Hand-over after the visit to the joint purchasing office of the regional water utilities.

Their workshops recondition water meters, and small robots are to load the round brass parts. They need a three-jaw pneumatic gripper that centres a part, holding it from outside or from inside. They buy by open tender. Price counts alongside proven figures, so this is a mid-priced product. With our other customers I expect 3,000 a year.

**Work**
- Parts weigh up to 0.36 kg.
- Each jaw moves 2 mm. At 5 bar it presses with 28 N outward and 25 N inward, measured 20 mm beyond the jaw's face.
- Centring repeats within 0.01 mm.
- 120 cycles a minute.
- Filtered air at 2 to 6 bar, indoors, -10 to 60 °C.

**Room**
- With the jaws open, it stays within a 46 mm circle and 42 mm from robot plate to jaw faces.
- 120 g at most, because the robots are small.

**What it must fit**
- Robot plates have a 21 mm spigot, 1.3 mm high, and three M3 screws on a 29 mm circle. Some plates are tapped and some drilled, so screws come from either side. Two 2 mm pins, 1.5 mm high, stand opposite each other on the same circle, one of them 23° clockwise of a screw seen from the jaws.
- The workshops make their own fingers. Each sits on a 6 mm wide jaw face, with two M3 screws 7 mm apart in the radial direction and a 2 mm cross key midway.
- M5 air fittings, and the round 4 mm magnetic switches they already stock.

The tender also asks that their fitters can change every seal at a bench with ordinary hand tools.

On our side, we are a precision turning and milling shop. We have no honing machine, and one person assembles at a bench without presses or fixtures.

---

**What the forces ask for**

The part is held by friction. Three jaws at 25 N with a friction of 0.15 hold 3 × 25 × 0.15 = 11 N, about three times the weight of 0.36 kg. The jaw forces are therefore the real target, and they must hold with the finger's lever. Both directions need power, so a spring return is out: it would take force from one grip to give it to the other. I choose a double-acting piston.

Centring to 0.01 mm means that the three jaws must move as one. Three bell cranks would do it, but each has its own pivot with its own position error and play. A single cam on the piston's axis, with three sloping ribs cut on one piece, drives all jaws alike. The ribs are T-shaped and run in matching recesses, so the cam pulls the jaws in as well as pushing them out.

**Bore and wedge angle**

The mounting circle limits the bore. The through holes are 3.4 mm on a 14.5 mm radius, so their inner edge lies at 12.8 mm. A 25 mm bore would leave 0.3 mm of wall. A 20 mm bore leaves 2.8 mm, and gives 314 mm² × 0.5 MPa = 157 N pushing. The 7 mm rod takes 38 mm² from the other side, which leaves 138 N pulling. Pushing opens the jaws.

I allow 12 N for seal drag and a friction of 0.15, which is 8.5°. With the wedge at 28° to the axis, each ramp gives 145 / 3 / tan 36.5° = 65 N. The jaw's guide then takes over a third, because the finger's lever tilts the jaw in its slot. I estimate 40 N opening and 37 N closing at the grip point. A 16 mm bore would end near 25 N opening, which is too little. A 45° wedge gives 36 N at the ramp and about 22 N at the finger. A 20° wedge gives more force but needs 6.3 mm of piston travel. That is 2 mm more cylinder and about as much again in the jaw's foot, which uses up the whole 42 mm.

At 28°, a stroke of 4.3 mm moves each jaw 4.3 × tan 28° = 2.29 mm. The rib has 0.05 mm of play on each working face, which costs 0.11 mm. Lift and tilt in the slot cost up to 0.12 mm by estimate, so 2.05 mm remains.

**Jaws and cam**

Jaws and cam are steel C45, hardened right through to 45 and 48 HRC. Wear decides this, not strength. At 6 bar a well-greased jaw gives about 49 N. If one finger meets a fixed part first, it can take all three shares, about 150 N. At the neck's root, 26 mm below the grip point, that is 3.9 N m on about 113 mm³ of section after the thread holes, or 35 MPa.

The jaws are milled from flat bar, then ground on sole, shoulders, neck and pad. The neck guides sideways and the foot guides up and down. The cam is turned, its ribs are milled, and its shank is ground to serve as the piston rod. The ramps keep their milled finish.

With the jaws open, rib and lip overlap by 2 mm of height. At 6 bar the closing pull is 55 N a jaw, which puts 91 N on the ramp. Spread over some 5.2 mm², that is about 18 MPa, which greased hard steel carries.

**One body for cylinder, guides and mounting**

A steel body would weigh about 165 g on its own, so it is aluminium 6061-T6, hard anodised so that steel can slide in it. I buy a profile with the two switch grooves already in it; 3,000 bodies use a little over 100 m a year. It is sawn, turned from both ends and milled. We cannot hone, so the cylinder is fine bored before anodising. The 25 µm coat grows half outward, so I bore to 20.04 mm, and tap the threads 0.05 mm over on pitch diameter.

The 36 mm outside just encloses the M3 socket heads, which reach a radius of 17.25 mm. Their counterbores open through the wall between the jaws.

Behind the cam's head, a 2.5 mm land carries the rod. If one jaw meets a fixed part first, I estimate 200 N sideways there at 5 bar and 240 N at 6 bar: 240 / (7 × 2.5) = 14 MPa.

**Air and seals**

Each M5 port leads through a 1 mm drilling to its own end of the cylinder. The opening one breaks into a 20.6 mm relief, so the piston seal passes it on the way in without touching its edge. The closing one lies 0.95 mm beyond the seal groove's furthest travel. The piston is turned aluminium, hard anodised, and carries a Z-profile seal and a bought magnet ring for the switches. A U-cup seals the rod. One O-ring seals the cap, and a smaller one closes the bolt's way through the piston. Nothing on the gripper is electric apart from the customer's switches, so the only lines are two air hoses and the switches' cables.

The cap is a turned disc held by a standard 21 mm retaining ring, which leaves 1.5 mm of recess for the spigot. At 6 bar the ring holds 347 mm² × 0.6 MPa = 208 N. A screwed cap would need room for screws where the mounting holes already are.

**Putting it together by hand**

Everything sliding is greased. The rod seal is folded into its groove. The jaws go into their slots and stay about 3.4 mm out. The cam is lowered from the front; chamfers on slots, ribs and lips lead it in, and it draws the jaws home. The laser-cut stainless centre plate follows with three M2 screws at 0.2 N m. Then the piston goes in from the rear with its M3 bolt at 0.6 N m, and last the cap and ring. Both kinds of screw get thread locker.

The bolt's preload is about 0.6 / (0.2 × 0.003) = 1,000 N against a pull of 165 N at 6 bar.

For service the gripper is vented by hand first, because the check valve named below keeps air behind the cap. Then the order runs backwards. With the ring off, air at the opening port would move the cap out, but air is no hand tool, and at 6 bar those 208 N would shoot the cap at the fitter. The cap therefore has a blind M3 thread in its outer face, so that one of the mounting screws and pliers can pull it. I allow 100 N for the O-ring's hold, which puts 100 / (π × 3 × 1.5 / 2) = 14 MPa on the 1.5 mm of thread, and 1 mm of floor stays under the hole. The ring groove's edge can nick the cap's O-ring on the way out, so a new one goes in each time. The piston is pushed out from the front with a wooden rod, once bolt and cam are out. Besides these, a screwdriver, a 2.5 mm key, circlip pliers and a seal pick are enough to change every seal.

**Check against the brief**

- Room: met, not counting the air fittings. The open jaws' corners sweep 41.8 of 46 mm, and the length is 38.0 of 42 mm.
- Mass: met, about 100 of 120 g.
- Jaw travel of 2 mm: to be tested. I calculate 2.05 mm, and the coats on cap, piston and body take about 0.04 mm of that. The last 0.01 mm is too little for the tolerances, so the piston's front boss must become 0.1 mm shorter, which adds 0.05 mm.
- Jaw force: to be tested. I estimate 40 and 37 N, but with poor grease (friction 0.24) only 28 and 27 N, which leaves no margin opening.
- Payload: to be tested with the jaw forces; at 5 bar and 25 N a jaw, friction holds three times the weight. At 2 bar the grip is roughly a third, barely the weight, so heavy parts need full pressure. The brief makes no such exception; this stays open until the buyer is asked.
- 120 cycles a minute: met. At 50 mm/s a stroke takes 0.09 s of the 0.25 s available.
- Repeatability of 0.01 mm: to be tested. The rod's play in its land is 0.035 mm, so if the cam doesn't settle alike each time, shank and hole need a closer fit.
- Air at 2 to 6 bar: met by calculation for the gripper itself; 2 bar gives 63 N of push against 12 N of drag. Whether the check valve also opens at 2 bar is to be checked.
- -10 to 60 °C: to be tested, mainly seal drag when cold.
- Plates, pins, fingers and fittings: met, with a 21 mm recess 1.5 mm deep, M3 threads and 3.4 mm holes on 29 mm, pin holes 2 mm deep at 23°, 6 mm jaw faces with M3 at 7 mm and a 2 mm key groove, and M5 ports.
- Switches: they fit the grooves; whether the magnet works them reliably is to be tested.
- Seal changes with hand tools: met; a mounting screw and pliers pull the cap, with no workshop air.
- No presses: met, as nothing is a press fit.
- No honing: to be tested; a trial bore has to show Ra 0.8 or better after anodising.
- No assembly fixtures: to be tested, since only grease holds the jaws while the cam goes in.
- Price: not costed; to be worked out for 3,000 a year before we bid.

The grip is lost when the air fails, and a brass part can then fall on someone. I don't accept that: every gripper comes with a double pilot-operated check valve with a hand vent. It goes into the hoses, on the robot's arm close behind the gripper, which has only 20 g to spare, and how long it holds 0.36 kg is to be tested before release. A hose torn between the two still drops the part, so the instructions must keep people from under it. The valve is bought and sits outside the gripper, so the drawing doesn't show it.

Some weak spots remain to be solved. The slots have no wipers, and the plate is open for 1.5 mm inside each closed jaw, so dirt can reach the ramps; wipers must be worked out before release. Only 0.4 mm of wall stands between the plate screws' threads and the jaw slots, 0.5 mm between the switch grooves and the jaw slots, and 0.8 mm between the port threads and the mounting holes beside them. If trial bodies crack there in tapping or tightening, the slots and the jaws' feet must be narrower and the ports moved.

design.py (build123d, millimetres) builds the pieces and their assembly, and ends with product, the parts list, where each made piece names the folder of its shop programs. Its other words: bodies: what moves as one, the first standing still; joins: how the copies of a body hold; joints: a tree, each at 0 in the pose drawn; flexible: thin and springy; stops: copies that meet at the end of a range; couples: gears, screws, belts and cables; order: each copy with the way it comes from, and how far; show: about six seconds of the product at work; stands: false if it is held, hung or bolted down; mounted: what a wall, door or bench holds; part_of: the larger machine; yearly: how many are made in a year; spec: the ratings, loads, sizes and flows of such a product; aside: pushed off its place meanwhile; drives: what moves each axis; tools: tool points with their payload.

FILE: design.py
"""Three-jaw pneumatic centring gripper: 20 mm bore, double acting, wedge driven.

The gripper's own Z runs from the rear mounting face toward the jaws. Angles about it are
seen from the front, with the middle of the two switch grooves at 90 degrees.
"""
from math import cos, pi, radians, sin, tan

from build123d import *


# Threads: major diameter, pitch
M2, M3, M5 = (2, 0.4), (3, 0.5), (5, 0.8)
THREAD_MOUTH = 0.15  # chamfer beyond the major diameter
RUN_OUT = 2  # pitches of tap drill below the thread
DRILL_POINT = 140
LEAD_IN = 0.3
LEAD_ANGLE = 30  # degrees off the way in
SEAL_LEAD = 20  # degrees off the axis, where a seal is squeezed into its bore

# Sizes are as machined. Hard anodising grows half outward: it closes a hole, and swells a shaft, by its thickness.
ANODISE_UM = 25
TAP_OVERSIZE = 2 * ANODISE_UM / 1000  # on the pitch diameter of the threads in body and cap; 6H once anodised

# Body, outside
BODY_D = 36
BODY_L = 35
FRONT_CHAMFER, FRONT_CHAMFER_ANGLE = 1.5, 30  # width on the face, and degrees to it
EDGE_BREAK = 0.2
JAWS = 3
JAW_ANGLE = 30  # the first jaw, and the rear thread under it
BOLT_ANGLE = 90  # the first through hole and plate screw
JAW_ANGLES = [JAW_ANGLE + k * 360 / JAWS for k in range(JAWS)]
BOLT_ANGLES = [BOLT_ANGLE + k * 360 / JAWS for k in range(JAWS)]

# Mounting face: PCD 29, M3 from the rear or ISO 4762 M3 from the front, ISO 2338 pins of 2
MOUNT_R = 14.5
MOUNT_THREAD_L = 6
MOUNT_HOLE_D = 3.4
SCALLOP_W = 6.5
SCALLOP_DEPTH = 9.5
PIN_D, PIN_DEPTH, PIN_SLOT_L = 2.04, 2, 3.04  # 2 H9 once anodised
PIN_SLOT_ANGLE = 7  # the round hole lies opposite

# Grooves for round 4 mm magnetic switches
SWITCH_ANGLES = [BOLT_ANGLE + side * 27 for side in (-1, 1)]
SWITCH_R = 14.3
SWITCH_D = 4.3
SWITCH_THROAT = 3.4
SWITCH_MOUTH = 5.4
SWITCH_STEP_R = 16.9
SWITCH_FILLET = 0.4

# Air ports, M5 x 0.8 for gasket fittings: angle, distance from the rear face, and that of the drilling in the port's floor
PORTS = {"opening": (230, 7, 7), "closing": (190, 20, 18.6)}
PORT_FACE_D, PORT_FACE_R = 10, 17.2
PORT_THREAD_L = 4.5
PORT_DEPTH = 5.8
ORIFICE_D = 1

# Cylinder
BORE_SIZE = 20
BORE_D = BORE_SIZE + 0.04  # H9 and Ra 0.8 at most once anodised, as the piston seal asks
RECESS_D = 21.05  # centring recess, 21 H9 once anodised, which also seats the cap
RECESS_MOUTH_D = 21.75
RING_Z = 1.5
RING_GROOVE_D, RING_GROOVE_W = 22.1, 1.15  # to DIN 472 for a 21 bore once anodised
GASKET_MOUTH_D = 21.85  # behind that groove; gathers the cap's gasket, which is 21.6 across at its thickest
CAP_SEAT_Z = 5.7  # start of the cone that stops the cap 0.2 past the ring
RELIEF_D, RELIEF_END_Z = 20.6, 7.7  # the opening port breaks in here, where the piston seal passes without touching
BORE_END_Z = 19.2
STROKE = 4.3  # gives each jaw its 2 mm beyond the play of wedge and guide

# Inner wall: a lip, the rod seal, then the land that bears the rod, next to the cam's head
ROD_SIZE = 7
ROD_HOLE_D = ROD_SIZE + 0.03  # reamed; H8 once anodised
ROD_LIP_L = 0.8
ROD_GROOVE_D, ROD_GROOVE_W = 10.04, 2.3  # for a U-cup 7 x 10 x 2
ROD_LAND_L = 2.5
ROD_LEAD = 0.3
POCKET_D = 10
POCKET_ARM_R = 9  # centre of each arm's round end
ROD_GROOVE_Z = BORE_END_Z + ROD_LIP_L
ROD_LAND_Z = ROD_GROOVE_Z + ROD_GROOVE_W
POCKET_Z = ROD_LAND_Z + ROD_LAND_L + ROD_LEAD

# Jaw guides: the neck guides sideways, the foot up and down; the play leaves room for the anodising
GUIDE_Z = 27
GUIDE_H = 5.05
GUIDE_W = 10.2  # leaves a wall to the plate screws' threads
GUIDE_MOUTH_W, GUIDE_MOUTH_R = 10.8, 15.5  # wider from this radius outward
GUIDE_CUTTER_D = 9
GUIDE_NECK_W = 6.05
GUIDE_CHANNEL = 0.5  # along the floor's middle, as wide as the neck; holds grease
GUIDE_CHAMFER = 0.3  # under both lips, clear of the fillets at the jaw's neck
ARM_LEAD_R, ARM_LEAD_END = 9.2, 0.6  # reach and end radius of the chamfer that leads the cam's arms into the necks

# Centre plate
PLATE_SEAT_D = 21.04  # 21 H8 once anodised
PLATE_T = 0.6
PLATE_D = 20.6
PLATE_Z = BODY_L - PLATE_T
NOTCH_R = 4.5
NOTCH_W = 6.5  # a laser-cut edge needs 0.25 beside the sliding pad
PLATE_CORNER = 0.3
SCREW_R = 7.5
SCREW_THREAD_L = 5.4
PLATE_HOLE_D = 2.9  # leaves a land under the countersink
PLATE_SINK_D = 3.7
SCREW_RELIEF_D = 2.8  # room in the body for the tip of the head's cone

# Jaw: X is the radius when closed, Z starts at the sole
JAW_H = 11
FOOT_W = 10
FOOT_H = 4.98
PAD_W = 5.98  # 6 h9 once phosphated
PAD_IN = 6
PAD_OUT = 18
PAD_MID = (PAD_IN + PAD_OUT) / 2
FINGER_PITCH = 7
FINGER_THREAD_L = 6
KEY_W = 2.02  # 2 H9 once phosphated; locates the user's finger
KEY_DEPTH = 2
JAW_IN = 3.1
FOOT_CHAMFER = 0.5
NECK_FILLET = 0.3  # the grinding wheel's corner
JAW_Z = GUIDE_Z + 0.02  # on the coats of slot and sole

# Wedge: a T-rib of the cam runs in a T-recess of each jaw. The rib's back opens the jaw and its underside closes it.
# At 5 bar the piston pushes with 157 N and pulls with 138 N; less 12 N for the seals, and with a friction of 0.15
# on ramps and guides, a jaw keeps 40 N opening and 37 N closing at the grip point; poorly greased, at 0.24, 28 N and 27 N.
WEDGE = 28  # degrees off the axis
RAMP_R = 8.3  # where the recess's floor meets the sole
RECESS_T = 1.5
RECESS_W = 6.3
LIP_T = 1.5
LIP_GAP = 3.4
LIP_LEAD = 0.4  # height of the lead-in at the lips' top
LIP_LEAD_D, LIP_LEAD_RUN = 1.5, 0.2  # width of its cut, and the run-out into the recess
WEDGE_PLAY = 0.05  # on each working face of the rib
LIP_ROOM = 0.2  # behind the lips
RIB_W = 5.7
RIB_LEAD = 0.5  # chamfer on the ribs' feet
WEB_W = 2.8
LIP_LEAD_Z = FOOT_H - LIP_LEAD
LIP_LEAD_R = RAMP_R - LIP_LEAD_Z * tan(radians(WEDGE)) - RECESS_T / cos(radians(WEDGE))
JAW_STROKE = STROKE * tan(radians(WEDGE))

# Rear cap
CAP_D = 20.95
CAP_T = 3.5
CAP_GROOVE_D = 19.4
CAP_GROOVE_W = 1.3
CAP_GASKET_Z = 2  # from the outer face; the gasket seals beyond the body's lead-in
CAP_LEAD = 0.45
CAP_THREAD_L, CAP_THREAD_DEPTH = 1.5, 2.5  # M3, takes a mounting screw to pull the cap out; flat, to leave 1 mm of floor

# Retaining ring for a 21 bore, as it sits in its groove
RING_SIZE, RING_T = 21, 1
RING_BORE_D = 18.1
RING_OFFSET = 0.4
RING_LUG_R = 7.9
RING_GAP = 42  # degrees
RING_LUG = 20  # degrees
RING_EYE_D = 2
RING_EYE_R = 9.4
CAP_Z = RING_Z + RING_T

# Piston: Z starts at its rear stop face. The magnet lies at the rear, so that both lands and the seal stay in the true bore.
PISTON_Z = CAP_Z + CAP_T
PISTON_L = BORE_END_Z - STROKE - PISTON_Z
PISTON_D = 19.92
BOSS_D = 11  # stop bosses, which let the air reach both faces
REAR_BOSS_L = 0.3
MAGNET_LIP_D = 15.4
MAGNET_LIP_L = 0.8
MAGNET_SEAT_D = 14
MAGNET_SEAT_L = 2.1
LAND_L = 1.15
PISTON_GROOVE_D, PISTON_GROOVE_W = 13.96, 2.5  # for a Z-ring 20 x 14 x 2.2; 14 h9 once anodised
BOLT_SEAT_D = 6
BOLT_SEAT_DEPTH = 3.5
BOLT_HOLE_D = 3.2
PILOT_DEPTH = 2.5
GASKET_SEAT_D = 5.35
GASKET_SEAT_DEPTH = 0.8
MAGNET_SEAT_Z = REAR_BOSS_L + MAGNET_LIP_L
REAR_LAND_Z = MAGNET_SEAT_Z + MAGNET_SEAT_L
PISTON_GROOVE_Z = REAR_LAND_Z + LAND_L
PISTON_FACE_Z = PISTON_GROOVE_Z + PISTON_GROOVE_W + LAND_L

# Wedge cam: Z starts at the end of its shank, which is the piston rod
CAM_Z = PISTON_Z + PISTON_L - PILOT_DEPTH
CAM_ROOM = 0.2  # to the pocket's floor when closed and to the plate when open
CAM_L = PLATE_Z - CAM_ROOM - STROKE - CAM_Z
SHANK_L = POCKET_Z + CAM_ROOM - CAM_Z
SHANK_D = ROD_SIZE - 0.03  # ground to f8; 0.035 of play in the anodised hole
SHANK_FILLET = 0.5  # run-out of the grinding wheel, which stays outside the rod's land
CAM_D = 18
CAM_FILLET = 3.5
CAM_THREAD_L = 6

# Bought parts
# The sliding seals are low-friction pneumatic profiles (bore, outside, width), drawn with their sealing edges free
PISTON_SEAL = (14, BORE_SIZE, 2.2)
ROD_SEAL = (ROD_SIZE, 10, 2)
SEAL_PRELOAD = 0.2  # a side, taken up by the bending of web or lips
SEAL_FOLD_W, SEAL_FOLD_DEPTH = 0.5, 1.3  # the two folds of the Z
SEAL_CROWN = 0.6
SEAL_LIP_T, SEAL_HEEL_H, SEAL_HEEL_ROOM = 0.5, 0.9, 0.1
# The static ones are O-rings (bore, cord), drawn free; their anodised seats squeeze them by 20%
CAP_GASKET = (19, 1)
BOLT_GASKET = (3, 1)
MAGNET_D, MAGNET_L = 19.5, 2
BOLT_L = 8
BOLT_HEAD_D, BOLT_HEAD_H, BOLT_KEY = 5.5, 3, 2.5  # ISO 4762 M3
SCREW_L = 5
SCREW_HEAD_D, SCREW_RIM = 3.5, 0.1
CROSS_L, CROSS_W, CROSS_DEPTH = 2.2, 0.55, 1.1
SCREW_Z = BODY_L - (PLATE_SINK_D - SCREW_HEAD_D) / 2 + SCREW_RIM

ROLL = 25
AXIS_H = PAD_OUT * cos(radians(ROLL)) + FOOT_W / 2 * sin(radians(ROLL))

# Ratings
BAR_RATED, BAR_MAX = 5, 6
PISTON_SPEED = 50  # mm/s, throttled; ample for 120 cycles a minute
PAYLOAD_KG = 0.36
GRAMS = 100
GRIP_POINT = 20  # beyond the pads
GRIP_N = 28  # each jaw, opening, at the rated pressure


def polar(r, angle):
    return r * cos(radians(angle)), r * sin(radians(angle))


def cone_length(wide_d, narrow_d, angle):
    return (wide_d - narrow_d) / 2 / tan(radians(angle))


def drill_point(d):
    return d / 2 / tan(radians(DRILL_POINT / 2))


def tap_drill(thread, length):
    """Diameter and full-diameter depth of the drill for a blind thread."""
    d, pitch = thread
    return d - pitch, length + RUN_OUT * pitch


def tapped_hole(thread, length, mouth_d=None, flat_depth=None):
    """Cutter for a blind tapped hole that goes down from Z = 0."""
    r = thread[0] / 2
    mouth = mouth_d / 2 if mouth_d else r + THREAD_MOUTH
    core_d, depth = tap_drill(thread, length)
    depth, point = (flat_depth, 0) if flat_depth else (depth, drill_point(core_d))
    with BuildPart(mode=Mode.PRIVATE) as hole:
        with BuildSketch(Plane.XZ):
            Polygon((0, 0), (0, -depth - point), (core_d / 2, -depth), (core_d / 2, -length), (r, -length), (r, r - mouth), (mouth, 0), align=None)
        revolve(axis=Axis.Z)
    return hole.part


def switch_groove():
    """Section of one switch groove, on +X."""
    with BuildSketch(mode=Mode.PRIVATE) as groove:
        with Locations((SWITCH_R, 0)):
            Circle(SWITCH_D / 2)
            Rectangle(BODY_D / 2 - SWITCH_R, SWITCH_THROAT, align=(Align.MIN, Align.CENTER))
        with Locations((SWITCH_STEP_R, 0)):
            Rectangle(SWITCH_D, SWITCH_MOUTH, align=(Align.MIN, Align.CENTER))
        fillet(groove.vertices().filter_by_position(Axis.X, SWITCH_R + 0.1, SWITCH_STEP_R + 0.1), SWITCH_FILLET)
    return groove.sketch


def guide_section():
    """Section of one T-slot, with the channel in its floor and the chamfers under its lips."""
    neck, roof = GUIDE_NECK_W / 2, GUIDE_Z + GUIDE_H
    with BuildSketch(mode=Mode.PRIVATE) as slot:
        Polygon((0, GUIDE_Z - GUIDE_CHANNEL), (neck, GUIDE_Z - GUIDE_CHANNEL), (neck, GUIDE_Z), (GUIDE_W / 2, GUIDE_Z), (GUIDE_W / 2, roof),
                (neck + GUIDE_CHAMFER, roof), (neck, roof + GUIDE_CHAMFER), (neck, BODY_L), (0, BODY_L), align=None)
        mirror(about=Plane.YZ)
    return slot.sketch


def cam_star(radius):
    """Section of the cam's head: three arms, cut off at that radius."""
    with BuildSketch(mode=Mode.PRIVATE) as star:
        with PolarLocations(0, JAWS):
            Rectangle(radius, RIB_W, align=(Align.MIN, Align.CENTER))
        fillet(star.vertices().sort_by_distance((0, 0, 0))[:JAWS], CAM_FILLET)
    return star.sketch


def ramp_plane(sole_z):
    """The floor of a jaw's recess: X runs down the slope, Z points away from the axis."""
    return Plane(origin=(RAMP_R, 0, sole_z), x_dir=(sin(radians(WEDGE)), 0, -cos(radians(WEDGE))), z_dir=(cos(radians(WEDGE)), 0, sin(radians(WEDGE))))


def lip_lead_plane():
    """The foot of the lips' lead-in: Z runs up it, X stands square on it."""
    return Plane(Pos(LIP_LEAD_R, 0, LIP_LEAD_Z) * Rot(0, -WEDGE - LEAD_ANGLE, 0))


def port_plane(angle, z):
    return Plane(origin=(*polar(PORT_FACE_R, angle), z), x_dir=(0, 0, 1), z_dir=(*polar(1, angle), 0))


FROM_BASE = (Align.CENTER, Align.CENTER, Align.MIN)
FROM_TOP = (Align.CENTER, Align.CENTER, Align.MAX)
OUTWARD = (Align.MIN, Align.CENTER)
FRONT_CHAMFER_L = FRONT_CHAMFER * tan(radians(FRONT_CHAMFER_ANGLE))
RECESS_LEAD = cone_length(RECESS_MOUTH_D, RECESS_D, LEAD_ANGLE)
GASKET_LEAD = cone_length(GASKET_MOUTH_D, RECESS_D, SEAL_LEAD)
RELIEF_Z = CAP_SEAT_Z + cone_length(RECESS_D, RELIEF_D, LEAD_ANGLE)
BORE_START_Z = RELIEF_END_Z + cone_length(RELIEF_D, BORE_D, SEAL_LEAD)
SHANK_LEAD = LEAD_IN / tan(radians(LEAD_ANGLE))
CAP_END_D = CAP_D - 2 * CAP_LEAD * tan(radians(LEAD_ANGLE))


def make_body():
    r, recess, relief, bore, rod, seat = BODY_D / 2, RECESS_D / 2, RELIEF_D / 2, BORE_D / 2, ROD_HOLE_D / 2, PLATE_SEAT_D / 2
    with BuildPart() as body:
        # Turned section: centring recess, cap seat, port relief, cylinder, rod hole, cam pocket, plate seat
        with BuildSketch(Plane.XZ):
            Polygon(
                (RECESS_MOUTH_D / 2, 0), (r - EDGE_BREAK, 0), (r, EDGE_BREAK), (r, BODY_L - FRONT_CHAMFER_L), (r - FRONT_CHAMFER, BODY_L),
                (seat + EDGE_BREAK, BODY_L), (seat, BODY_L - EDGE_BREAK), (seat, PLATE_Z), (POCKET_D / 2, PLATE_Z), (POCKET_D / 2, POCKET_Z),
                (rod + ROD_LEAD, POCKET_Z), (rod, POCKET_Z - ROD_LEAD), (rod, BORE_END_Z), (bore, BORE_END_Z),
                (bore, BORE_START_Z), (relief, RELIEF_END_Z), (relief, RELIEF_Z), (recess, CAP_SEAT_Z), (recess, RECESS_LEAD), align=None)
        revolve(axis=Axis.Z)
        with Locations((0, 0, RING_Z)):
            Cylinder(RING_GROOVE_D / 2, RING_GROOVE_W, align=FROM_BASE, mode=Mode.SUBTRACT)
        with Locations((0, 0, RING_Z + RING_GROOVE_W)):  # the cap's gasket passes over the groove's unloaded edge
            Cone(GASKET_MOUTH_D / 2, recess, GASKET_LEAD, align=FROM_BASE, mode=Mode.SUBTRACT)
        with Locations((0, 0, ROD_GROOVE_Z)):
            Cylinder(ROD_GROOVE_D / 2, ROD_GROOVE_W, align=FROM_BASE, mode=Mode.SUBTRACT)

        # Switch grooves
        with BuildSketch():
            with Locations(*[Rot(0, 0, angle) for angle in SWITCH_ANGLES]):
                add(switch_groove())
        extrude(amount=BODY_L, mode=Mode.SUBTRACT)

        # T-slots for the jaws, their wider mouths, the pocket's arms under their necks, and the lead-in above these
        with BuildSketch(*[Plane.YZ.rotated((0, 0, angle)) for angle in JAW_ANGLES]):
            add(guide_section())
        extrude(amount=BODY_D, mode=Mode.SUBTRACT)
        with BuildSketch(Plane.XY.offset(GUIDE_Z)):
            with PolarLocations(GUIDE_MOUTH_R - GUIDE_CUTTER_D / 2, JAWS, JAW_ANGLE):
                RectangleRounded(r, GUIDE_MOUTH_W, GUIDE_CUTTER_D / 2, align=OUTWARD)
        extrude(amount=GUIDE_H, mode=Mode.SUBTRACT)
        with BuildSketch(Plane.XY.offset(POCKET_Z)):
            with PolarLocations(POCKET_ARM_R / 2, JAWS, JAW_ANGLE):
                SlotCenterToCenter(POCKET_ARM_R, GUIDE_NECK_W)
        extrude(amount=GUIDE_Z - POCKET_Z, mode=Mode.SUBTRACT)
        for angle in JAW_ANGLES:
            with BuildSketch(Plane.XY.offset(PLATE_Z)):
                with PolarLocations(0, 1, angle):
                    RectangleRounded(ARM_LEAD_R, GUIDE_NECK_W + 2 * LEAD_IN, ARM_LEAD_END, align=OUTWARD)
            extrude(amount=-LEAD_IN - EDGE_BREAK, taper=45, mode=Mode.SUBTRACT)

        # Through holes, with counterbores that open through the wall
        with BuildSketch(Plane.XY.offset(BODY_L)):
            with PolarLocations(MOUNT_R + SCALLOP_W / 2, JAWS, BOLT_ANGLE):
                SlotCenterToCenter(SCALLOP_W, SCALLOP_W)
        extrude(amount=-SCALLOP_DEPTH, mode=Mode.SUBTRACT)
        with PolarLocations(MOUNT_R, JAWS, BOLT_ANGLE):
            Cylinder(MOUNT_HOLE_D / 2, BODY_L, align=FROM_BASE, mode=Mode.SUBTRACT)
            Cone(MOUNT_HOLE_D / 2 + EDGE_BREAK, MOUNT_HOLE_D / 2, EDGE_BREAK, align=FROM_BASE, mode=Mode.SUBTRACT)

        # Rear threads, pin hole and pin slot
        with PolarLocations(MOUNT_R, JAWS, JAW_ANGLE):
            add(tapped_hole(M3, MOUNT_THREAD_L), rotation=(180, 0, 0), mode=Mode.SUBTRACT)
        with BuildSketch():
            with PolarLocations(MOUNT_R, 1, PIN_SLOT_ANGLE):
                SlotOverall(PIN_SLOT_L, PIN_D)
            with PolarLocations(MOUNT_R, 1, PIN_SLOT_ANGLE + 180):
                Circle(PIN_D / 2)
        extrude(amount=PIN_DEPTH, mode=Mode.SUBTRACT)

        # Threads for the plate screws
        with Locations((0, 0, PLATE_Z)):
            with PolarLocations(SCREW_R, JAWS, BOLT_ANGLE):
                add(tapped_hole(M2, SCREW_THREAD_L, mouth_d=SCREW_RELIEF_D), mode=Mode.SUBTRACT)

        # Ports: spot face, thread, and the drilling into the chamber
        with Locations(*[port_plane(angle, z) for angle, z, _ in PORTS.values()]):
            Cylinder(PORT_FACE_D / 2, r - PORT_FACE_R + 1, align=FROM_BASE, mode=Mode.SUBTRACT)
            add(tapped_hole(M5, PORT_THREAD_L, flat_depth=PORT_DEPTH), mode=Mode.SUBTRACT)
        with Locations(*[port_plane(angle, z) for angle, _, z in PORTS.values()]):
            Cylinder(ORIFICE_D / 2, PORT_FACE_R - bore + 1, align=FROM_TOP, mode=Mode.SUBTRACT)
    return body.part


def make_jaw():
    ramp, through = ramp_plane(0), 3 * JAW_H
    with BuildPart() as jaw:
        # Foot, with a lead-in at its inner corners
        with BuildSketch() as foot:
            with Locations((JAW_IN, 0)):
                Rectangle(PAD_OUT - JAW_IN, FOOT_W, align=OUTWARD)
            chamfer(foot.vertices().group_by(Axis.X)[0], FOOT_CHAMFER)
        extrude(amount=FOOT_H)

        # Neck and pad, with fillets at the root, a lead-in at the inner corners, the key groove and the finger threads
        with BuildSketch(Plane.YZ.offset(PAD_IN)) as tee:
            Rectangle(FOOT_W, FOOT_H, align=(Align.CENTER, Align.MIN))
            Rectangle(PAD_W, JAW_H, align=(Align.CENTER, Align.MIN))
            fillet(tee.vertices().sort_by_distance((0, FOOT_H, 0))[:2], NECK_FILLET)
        extrude(amount=PAD_OUT - PAD_IN)
        with BuildSketch(Plane.XY.offset(FOOT_H)):
            corner, reach = PAD_W / 2 - LEAD_IN, LEAD_IN + NECK_FILLET
            Polygon((PAD_IN, corner), (PAD_IN + reach, corner + reach), (PAD_IN, corner + reach), align=None)
            mirror(about=Plane.XZ)
        extrude(amount=JAW_H - FOOT_H, mode=Mode.SUBTRACT)
        with Locations((PAD_MID, 0, JAW_H)):
            Box(KEY_W, FOOT_W, KEY_DEPTH, align=FROM_TOP, mode=Mode.SUBTRACT)
            with GridLocations(FINGER_PITCH, 0, 2, 1):
                add(tapped_hole(M3, FINGER_THREAD_L), mode=Mode.SUBTRACT)

        # Sloping T-recess: head room, the gap between the lips, and the lips' inner face
        with Locations(ramp):
            Box(through, RECESS_W, RECESS_T, align=FROM_TOP, mode=Mode.SUBTRACT)
            Box(through, LIP_GAP, RECESS_T + LIP_T, align=FROM_TOP, mode=Mode.SUBTRACT)
        with Locations(ramp.offset(-RECESS_T - LIP_T)):
            Box(through, 2 * FOOT_W, JAW_H, align=FROM_TOP, mode=Mode.SUBTRACT)

        # Lead-in at the top of the lips, on which the cam's rib lands and draws the jaw in
        with BuildSketch(lip_lead_plane().offset(-LIP_LEAD_RUN)):
            with Locations((LIP_LEAD_D / 2, 0)):
                SlotCenterToCenter(RIB_W, LIP_LEAD_D, rotation=90)
        extrude(amount=FOOT_H, mode=Mode.SUBTRACT)
    return jaw.part


def make_wedge_cam():
    ramp, shank = ramp_plane(JAW_Z - CAM_Z), SHANK_D / 2
    head_l = CAM_L - SHANK_L
    with BuildPart() as cam:
        # Turned blank: the shank with its lead-in, run-out and thread, and a disc whose chamfer leads the ribs' feet in
        with BuildSketch(Plane.XZ) as blank:
            Polygon((0, 0), (shank - LEAD_IN, 0), (shank, SHANK_LEAD), (shank, SHANK_L), (CAM_D / 2 - RIB_LEAD, SHANK_L),
                    (CAM_D / 2, SHANK_L + RIB_LEAD), (CAM_D / 2, CAM_L), (0, CAM_L), align=None)
            fillet(blank.vertices().sort_by_distance((shank, SHANK_L, 0))[0], SHANK_FILLET)
        revolve(axis=Axis.Z)
        add(tapped_hole(M3, CAM_THREAD_L), rotation=(180, 0, 0), mode=Mode.SUBTRACT)

        # Head: three arms out of the disc; three round fingers grip it in the hollows between them
        with BuildSketch():
            add(cam_star(CAM_D))
        extrude(amount=CAM_L, mode=Mode.INTERSECT)

        # On each arm a ramp, and a groove on either side for the jaw's lips
        for k in range(JAWS):
            arm = Rot(0, 0, k * 360 / JAWS)
            with Locations(arm * Location(ramp.offset(-WEDGE_PLAY))):
                Box(3 * head_l, 2 * RIB_W, head_l, align=FROM_BASE, mode=Mode.SUBTRACT)
            with Locations(arm * Location(ramp.offset(-RECESS_T + WEDGE_PLAY))):
                with GridLocations(0, WEB_W + RIB_W, 1, 2):
                    Box(3 * head_l, RIB_W, WEDGE_PLAY + LIP_T + LIP_ROOM, align=FROM_TOP, mode=Mode.SUBTRACT)
    return cam.part


def make_piston():
    r, boss, lip, pilot = PISTON_D / 2, BOSS_D / 2, MAGNET_LIP_D / 2, ROD_HOLE_D / 2
    with BuildPart() as piston:
        with BuildSketch(Plane.XZ):
            Polygon(
                (0, 0), (boss, 0), (boss, REAR_BOSS_L), (lip - LEAD_IN, REAR_BOSS_L), (lip, REAR_BOSS_L + LEAD_IN), (lip, REAR_LAND_Z),
                (r - EDGE_BREAK, REAR_LAND_Z), (r, REAR_LAND_Z + EDGE_BREAK), (r, PISTON_FACE_Z - LEAD_IN), (r - LEAD_IN, PISTON_FACE_Z),
                (boss, PISTON_FACE_Z), (boss, PISTON_L - LEAD_IN), (boss - LEAD_IN, PISTON_L),
                (pilot + LEAD_IN, PISTON_L), (pilot, PISTON_L - LEAD_IN), (pilot, PISTON_L - PILOT_DEPTH), (0, PISTON_L - PILOT_DEPTH), align=None)
            # Grooves for the seal and the magnet
            with Locations((PISTON_GROOVE_D / 2, PISTON_GROOVE_Z)):
                Rectangle(r, PISTON_GROOVE_W, align=Align.MIN, mode=Mode.SUBTRACT)
            with Locations((MAGNET_SEAT_D / 2, MAGNET_SEAT_Z)):
                Rectangle(r, MAGNET_SEAT_L, align=Align.MIN, mode=Mode.SUBTRACT)
        revolve(axis=Axis.Z)

        # The bolt's way, and its gasket's seat under the shank
        Cylinder(BOLT_HOLE_D / 2, PISTON_L, align=FROM_BASE, mode=Mode.SUBTRACT)
        Cylinder(BOLT_SEAT_D / 2, BOLT_SEAT_DEPTH, align=FROM_BASE, mode=Mode.SUBTRACT)
        Cone(BOLT_SEAT_D / 2 + LEAD_IN, BOLT_SEAT_D / 2, LEAD_IN, align=FROM_BASE, mode=Mode.SUBTRACT)
        with Locations((0, 0, PISTON_L - PILOT_DEPTH)):
            Cylinder(GASKET_SEAT_D / 2, GASKET_SEAT_DEPTH, align=FROM_TOP, mode=Mode.SUBTRACT)
    return piston.part


def make_rear_cap():
    r = CAP_D / 2
    with BuildPart() as cap:
        with BuildSketch(Plane.XZ):
            Polygon((0, 0), (r - EDGE_BREAK, 0), (r, EDGE_BREAK), (r, CAP_T - CAP_LEAD), (CAP_END_D / 2, CAP_T), (0, CAP_T), align=None)
            with Locations((CAP_GROOVE_D / 2, CAP_GASKET_Z)):
                Rectangle(r, CAP_GROOVE_W, align=OUTWARD, mode=Mode.SUBTRACT)
        revolve(axis=Axis.Z)
        add(tapped_hole(M3, CAP_THREAD_L, flat_depth=CAP_THREAD_DEPTH), rotation=(180, 0, 0), mode=Mode.SUBTRACT)
    return cap.part


def make_centre_plate():
    with BuildPart() as plate:
        with BuildSketch() as outline:
            Circle(PLATE_D / 2)
            with PolarLocations(NOTCH_R, JAWS):
                Rectangle(PLATE_D, NOTCH_W, align=OUTWARD, mode=Mode.SUBTRACT)
            fillet(outline.vertices(), PLATE_CORNER)
        extrude(amount=PLATE_T)
        with Locations((0, 0, PLATE_T)):
            with PolarLocations(SCREW_R, JAWS, BOLT_ANGLE - JAW_ANGLE):
                CounterSinkHole(PLATE_HOLE_D / 2, PLATE_SINK_D / 2, counter_sink_angle=90)
    return plate.part


def make_plate_screw():
    r, head = M2[0] / 2, SCREW_HEAD_D / 2
    tip = M2[1] / 2
    with BuildPart() as screw:
        with BuildSketch(Plane.XZ):
            Polygon((0, 0), (0, -SCREW_L), (r - tip, -SCREW_L), (r, tip - SCREW_L), (r, r - head - SCREW_RIM), (head, -SCREW_RIM), (head, 0), align=None)
        revolve(axis=Axis.Z)
        for plane in (Plane.XZ, Plane.YZ):
            with BuildSketch(plane):
                Polygon((-CROSS_L / 2, 0), (-CROSS_W / 2, -CROSS_DEPTH), (CROSS_W / 2, -CROSS_DEPTH), (CROSS_L / 2, 0), align=None)
            extrude(amount=CROSS_W / 2, both=True, mode=Mode.SUBTRACT)
    return screw.part


def make_piston_bolt():
    with BuildPart() as bolt:
        Cylinder(BOLT_HEAD_D / 2, BOLT_HEAD_H, align=FROM_BASE)
        Cylinder(M3[0] / 2, BOLT_L, align=FROM_TOP)
        rims = bolt.edges().filter_by(GeomType.CIRCLE).sort_by(Axis.Z)
        chamfer([rims[0], rims[-1]], LEAD_IN)
        with BuildSketch(Plane.XY.offset(BOLT_HEAD_H)):
            RegularPolygon(BOLT_KEY / 2, 6, major_radius=False)
        extrude(amount=-BOLT_HEAD_H / 2, mode=Mode.SUBTRACT)
    return bolt.part


def make_retaining_ring():
    r = RING_GROOVE_D / 2
    with BuildPart() as ring:
        # The gap faces +Y, and the ring tapers toward it
        with BuildSketch() as outline:
            Circle(r)
            with Locations((0, RING_OFFSET)):
                Circle(RING_BORE_D / 2, mode=Mode.SUBTRACT)
            for side in (-1, 1):
                end, root = 90 + side * RING_GAP / 2, 90 + side * (RING_GAP / 2 + RING_LUG)
                corners = [polar(RING_LUG_R, end), polar(r, end), polar(r, root + side * RING_LUG / 2), polar(RING_LUG_R, root)]
                Polygon(*corners[::side], align=None)
                with Locations(polar(RING_EYE_R, (end + root) / 2)):
                    Circle(RING_EYE_D / 2, mode=Mode.SUBTRACT)
            Polygon((0, 0), polar(2 * r, 90 - RING_GAP / 2), polar(2 * r, 90 + RING_GAP / 2), align=None, mode=Mode.SUBTRACT)
            fillet(outline.vertices().sort_by_distance((0, 0, 0))[:4], RING_T / 2)
        extrude(amount=RING_T)
    return ring.part


def make_magnet_ring():
    with BuildPart() as magnet:
        with BuildSketch():
            Circle(MAGNET_D / 2)
            Circle(MAGNET_SEAT_D / 2, mode=Mode.SUBTRACT)
        extrude(amount=MAGNET_L)
    return magnet.part


def o_ring(bore, cord):
    with BuildPart() as ring:
        Torus((bore + cord) / 2, cord / 2)
    return ring.part


def make_piston_seal():
    bore, outside, width = PISTON_SEAL
    inner, outer = bore / 2, outside / 2 + SEAL_PRELOAD
    crown = outer - SEAL_CROWN
    with BuildPart() as seal:
        # A crowned ring, folded once from each side; it seals both ways
        with BuildSketch(Plane.XZ):
            with BuildLine():
                Polyline((crown, width / 2), (inner, width / 2), (inner, -width / 2), (crown, -width / 2))
                ThreePointArc((crown, -width / 2), (outer, 0), (crown, width / 2))
            make_face()
            with Locations(*[(inner + k * (crown - inner) / 3, side * width / 2) for k, side in ((1, 1), (2, -1))]):
                Ellipse(SEAL_FOLD_W / 2, SEAL_FOLD_DEPTH, mode=Mode.SUBTRACT)
        revolve(axis=Axis.Z)
    return seal.part


def make_rod_seal():
    bore, outside, width = ROD_SEAL
    inner, outer = bore / 2 - SEAL_PRELOAD, outside / 2 + SEAL_PRELOAD
    with BuildPart() as seal:
        # The heel lies on Z = 0, and both lips point to the cylinder
        with BuildSketch(Plane.XZ):
            Polygon((bore / 2 + SEAL_HEEL_ROOM, 0), (inner, -width), (inner + SEAL_LIP_T, -width), ((inner + outer) / 2, -SEAL_HEEL_H),
                    (outer - SEAL_LIP_T, -width), (outer, -width), (outside / 2 - SEAL_HEEL_ROOM, 0), align=None)
        revolve(axis=Axis.Z)
    return seal.part


def make_cap_gasket():
    return o_ring(*CAP_GASKET)


def make_bolt_gasket():
    return o_ring(*BOLT_GASKET)


POSE = Pos(0, BODY_L / 2, AXIS_H) * Rot(90, 0, 0) * Rot(0, 0, ROLL)


def on_axis(z, angle=0):
    return POSE * Pos(0, 0, z) * Rot(0, 0, angle)


def point(r, angle, z):
    """A point of the gripper, in the room."""
    return list((on_axis(z, angle) * Pos(r, 0, 0)).position)


def way(r, angle, z):
    """A direction of the gripper, in the room."""
    return [b - a for a, b in zip(point(0, 0, 0), point(r, angle, z))]


if __name__ == "__main__":
    jaw, screw = make_jaw(), make_plate_screw()
    assembly = Compound(children=[
        on_axis(0) * make_body(),  # Body-1
        on_axis(ROD_LAND_Z) * make_rod_seal(),  # Rod seal-1
        *[on_axis(JAW_Z, angle) * jaw for angle in JAW_ANGLES],  # Jaw
        on_axis(CAM_Z, JAW_ANGLE) * make_wedge_cam(),  # Wedge cam-1
        on_axis(PLATE_Z, JAW_ANGLE) * make_centre_plate(),  # Centre plate-1
        *[on_axis(SCREW_Z, angle) * Pos(SCREW_R, 0, 0) * Rot(0, 0, -angle) * screw for angle in BOLT_ANGLES],  # Plate screw
        on_axis(PISTON_Z) * make_piston(),  # Piston-1
        on_axis(PISTON_Z + PISTON_GROOVE_Z + PISTON_GROOVE_W / 2) * make_piston_seal(),  # Piston seal-1
        on_axis(PISTON_Z + MAGNET_SEAT_Z) * make_magnet_ring(),  # Magnet ring-1
        on_axis(CAM_Z - GASKET_SEAT_DEPTH / 2) * make_bolt_gasket(),  # Bolt gasket-1
        on_axis(PISTON_Z + BOLT_SEAT_DEPTH) * Rot(180, 0, 0) * make_piston_bolt(),  # Piston bolt-1
        on_axis(CAP_Z) * make_rear_cap(),  # Rear cap-1
        on_axis(CAP_Z + CAP_GASKET_Z) * make_cap_gasket(),  # Cap gasket-1
        on_axis(RING_Z) * make_retaining_ring(),  # Retaining ring-1
    ])

FRONT, REAR = way(0, 0, 1), way(0, 0, -1)
JAW_NUMBERS = list(enumerate(JAW_ANGLES, 1))
NEWTONS_A_BAR = pi * BORE_SIZE ** 2 / 4 / 10
SPREAD = 3.4  # the jaws stand this far out, give or take 0.5, when the cam is lowered into them

product = {
    "name": "Three-jaw pneumatic centring gripper, 20 mm bore",
    "yearly": 3000,
    "pieces": {
        "Body": {"folder": "body", "material": "aluminium 6061-T6", "finish": "anodised aluminium"},
        "Jaw": {"folder": "jaw", "material": "steel C45", "finish": "#58595d steel"},
        "Wedge cam": {"folder": "wedge_cam", "material": "steel C45", "finish": "blackened steel"},
        "Piston": {"folder": "piston", "material": "aluminium 6061-T6", "finish": "anodised aluminium"},
        "Rear cap": {"folder": "rear_cap", "material": "aluminium 6061-T6", "finish": "anodised aluminium"},
        "Centre plate": {"folder": "centre_plate", "material": "stainless steel 304", "finish": "stainless steel"},
        "Plate screw": {"bought": f"cross-recess countersunk screw M2x{SCREW_L}, small head", "material": "steel", "finish": "zinc steel", "grams": 0.14,
                        "threads": [{"male": True, "d": M2[0], "pitch": M2[1], "from": [0, 0, (M2[0] - SCREW_HEAD_D) / 2 - SCREW_RIM], "to": [0, 0, -SCREW_L]}]},
        "Piston bolt": {"bought": f"ISO4762 M3x{BOLT_L}", "material": "stainless steel 304", "finish": "stainless steel"},
        "Retaining ring": {"bought": f"internal circlip DIN 472 {RING_SIZE}x{RING_T}", "material": "spring steel", "finish": "nickel", "grams": 0.8, "flexible": True},
        "Magnet ring": {"bought": f"rubber-bonded magnet ring {MAGNET_D} x {MAGNET_SEAT_D} x {MAGNET_L}", "material": "rubber NBR", "finish": "dark brown rubber", "grams": 1.0},
        "Piston seal": {"bought": "pneumatic piston seal, Z profile, {1} x {0} x {2}".format(*PISTON_SEAL), "material": "rubber NBR", "finish": "black rubber", "grams": 0.4},
        "Rod seal": {"bought": "pneumatic rod seal, U-cup, {} x {} x {}".format(*ROD_SEAL), "material": "rubber NBR", "finish": "black rubber", "grams": 0.1},
        **{name: {"bought": f"ORING {bore}x{cord}", "material": "rubber NBR", "finish": "black rubber"}
           for name, (bore, cord) in {"Cap gasket": CAP_GASKET, "Bolt gasket": BOLT_GASKET}.items()},
    },
    "bodies": {
        "body": ["Body-1"],
        "piston": ["Piston-1", "Wedge cam-1", "Piston bolt-1", "Piston seal-1", "Magnet ring-1", "Bolt gasket-1"],
        **{f"jaw {n}": [f"Jaw-{n}"] for n, _ in JAW_NUMBERS},
    },
    # Threads, grooves and the retaining ring hold everything. The piston bolt (0.6 N m) and the plate screws (0.2 N m)
    # are set with thread locker, which isn't listed as a join
    "joins": [],
    "joints": [
        {"name": "stroke", "type": "slide", "on": "body", "moves": "piston", "at": point(0, 0, ROD_LAND_Z), "axis": FRONT, "range": [0, STROKE]},
        *[{"name": f"jaw {n}", "type": "slide", "on": "body", "moves": f"jaw {n}", "at": point(PAD_MID, angle, JAW_Z + FOOT_H / 2), "axis": way(1, angle, 0), "range": [0, JAW_STROKE]}
          for n, angle in JAW_NUMBERS],
    ],
    "stops": [
        {"joint": "stroke", "at": 0, "between": ["Piston-1", "Rear cap-1"]},
        {"joint": "stroke", "at": STROKE, "between": ["Piston-1", "Body-1"]},
    ],
    # The wedge's backlash takes 0.11 of a jaw's range of 2.29, and its lift and tilt in the slot up to 0.12, which leaves 2.05; the couple is rigid
    "couples": [{"follows": f"jaw {n}", "drive": "stroke", "ratio": JAW_STROKE / STROKE, "between": [f"Jaw-{n}", "Wedge cam-1"]} for n, _ in JAW_NUMBERS],
    # Supply: filtered air at 2 to 6 bar from the machine's 5/2 valve, through the check valve in the hoses, to the two M5 ports. The gripper has no cable, board or brake.
    # Rated and peak are the opening thrust at 5 and 6 bar; closing loses the rod's area and gives 138 N and 166 N
    "drives": [{"joint": "stroke", "by": ["Body-1", "Piston-1"], "rated": BAR_RATED * NEWTONS_A_BAR, "peak": BAR_MAX * NEWTONS_A_BAR, "speed": PISTON_SPEED, "brake": False}],
    "tools": [{"on": "Jaw-1", "at": point(0, 0, JAW_Z + JAW_H + GRIP_POINT), "payload_kg": PAYLOAD_KG}],
    # Bore, seals, rod, slots and ramps get lithium soap grease as they go in, so the air needs no oil
    "order": [
        {"put": ["Body-1"]},
        {"put": ["Rod seal-1"], "from": FRONT, "travel": 16},  # folded through the rod hole into its groove
        *[{"put": [f"Jaw-{n}"], "from": way(1, angle, 0), "travel": 17} for n, angle in JAW_NUMBERS],
        # The cam goes straight down: the rod hole centres it, the slots' necks clock it, and its ribs drop into the
        # recesses of the spread jaws, land on the lips and draw the jaws home. Nothing holds the jaws but their grease.
        {"put": ["Wedge cam-1"], "from": FRONT, "travel": 27, "aside": {f"Jaw-{n}": way(SPREAD, angle, 0) for n, angle in JAW_NUMBERS}},
        {"put": ["Centre plate-1"], "from": FRONT, "travel": 6},
        {"put": [f"Plate screw-{n}" for n, _ in JAW_NUMBERS], "from": FRONT, "travel": 10},
        {"group": "piston", "steps": [
            {"put": ["Piston-1"]},
            {"put": ["Piston seal-1"], "from": FRONT, "travel": 7},  # stretched over the front land
            {"put": ["Magnet ring-1"], "from": REAR, "travel": 7},
            {"put": ["Bolt gasket-1"], "from": FRONT, "travel": 5},
        ]},
        {"put": ["@piston"], "from": REAR, "travel": 20},
        {"put": ["Piston bolt-1"], "from": REAR, "travel": 21},
        {"group": "cap", "steps": [{"put": ["Rear cap-1"]}, {"put": ["Cap gasket-1"], "from": FRONT, "travel": 3}]},
        {"put": ["@cap"], "from": REAR, "travel": 8},
        {"put": ["Retaining ring-1"], "from": REAR, "travel": 5},  # drawn together by its eyes with circlip pliers
    ],
    "show": [{"move": {"stroke": end}, "seconds": seconds} for seconds in (1.4, 0.8, 0.25, 0.25, 0.25) for end in (STROKE, 0)],
    "stands": False,
    "mounted": ["Body-1"],
    "part_of": "handling robot",
    "spec": {
        "size": [BODY_D, JAW_Z + JAW_H, BODY_D],
        "grams": GRAMS,
        "mates": [["Body-1", f"PCD {2 * MOUNT_R:g}"], ["Body-1", "M5"], ["Body-1", "M3"], ["Jaw-1", "M3"]],
        "work": [{"drive": "stroke", "by": "fluid", "out": "jaw 1", "travel": round(JAW_STROKE), "newtons": JAWS * GRIP_N, "rated": BAR_RATED * NEWTONS_A_BAR}],
        "loads": [
            {"in": "Body-1", "bar": BAR_MAX},
            *[{"on": f"Jaw-{n}", "newtons": GRIP_N * BAR_MAX / BAR_RATED, "way": way(-1, angle, 0), "at": point(PAD_MID, angle, JAW_Z + JAW_H + GRIP_POINT)} for n, angle in JAW_NUMBERS],
        ],
        # Each port to its own side of the piston
        "flows": [{"of": "air", "bar": BAR_MAX, "in": point(PORT_FACE_R - 1, angle, z), "out": point((MAGNET_LIP_D + BORE_D) / 4, angle, drilling - ORIFICE_D / 4), "bore": ORIFICE_D}
                  for angle, z, drilling in PORTS.values()],
    },
}
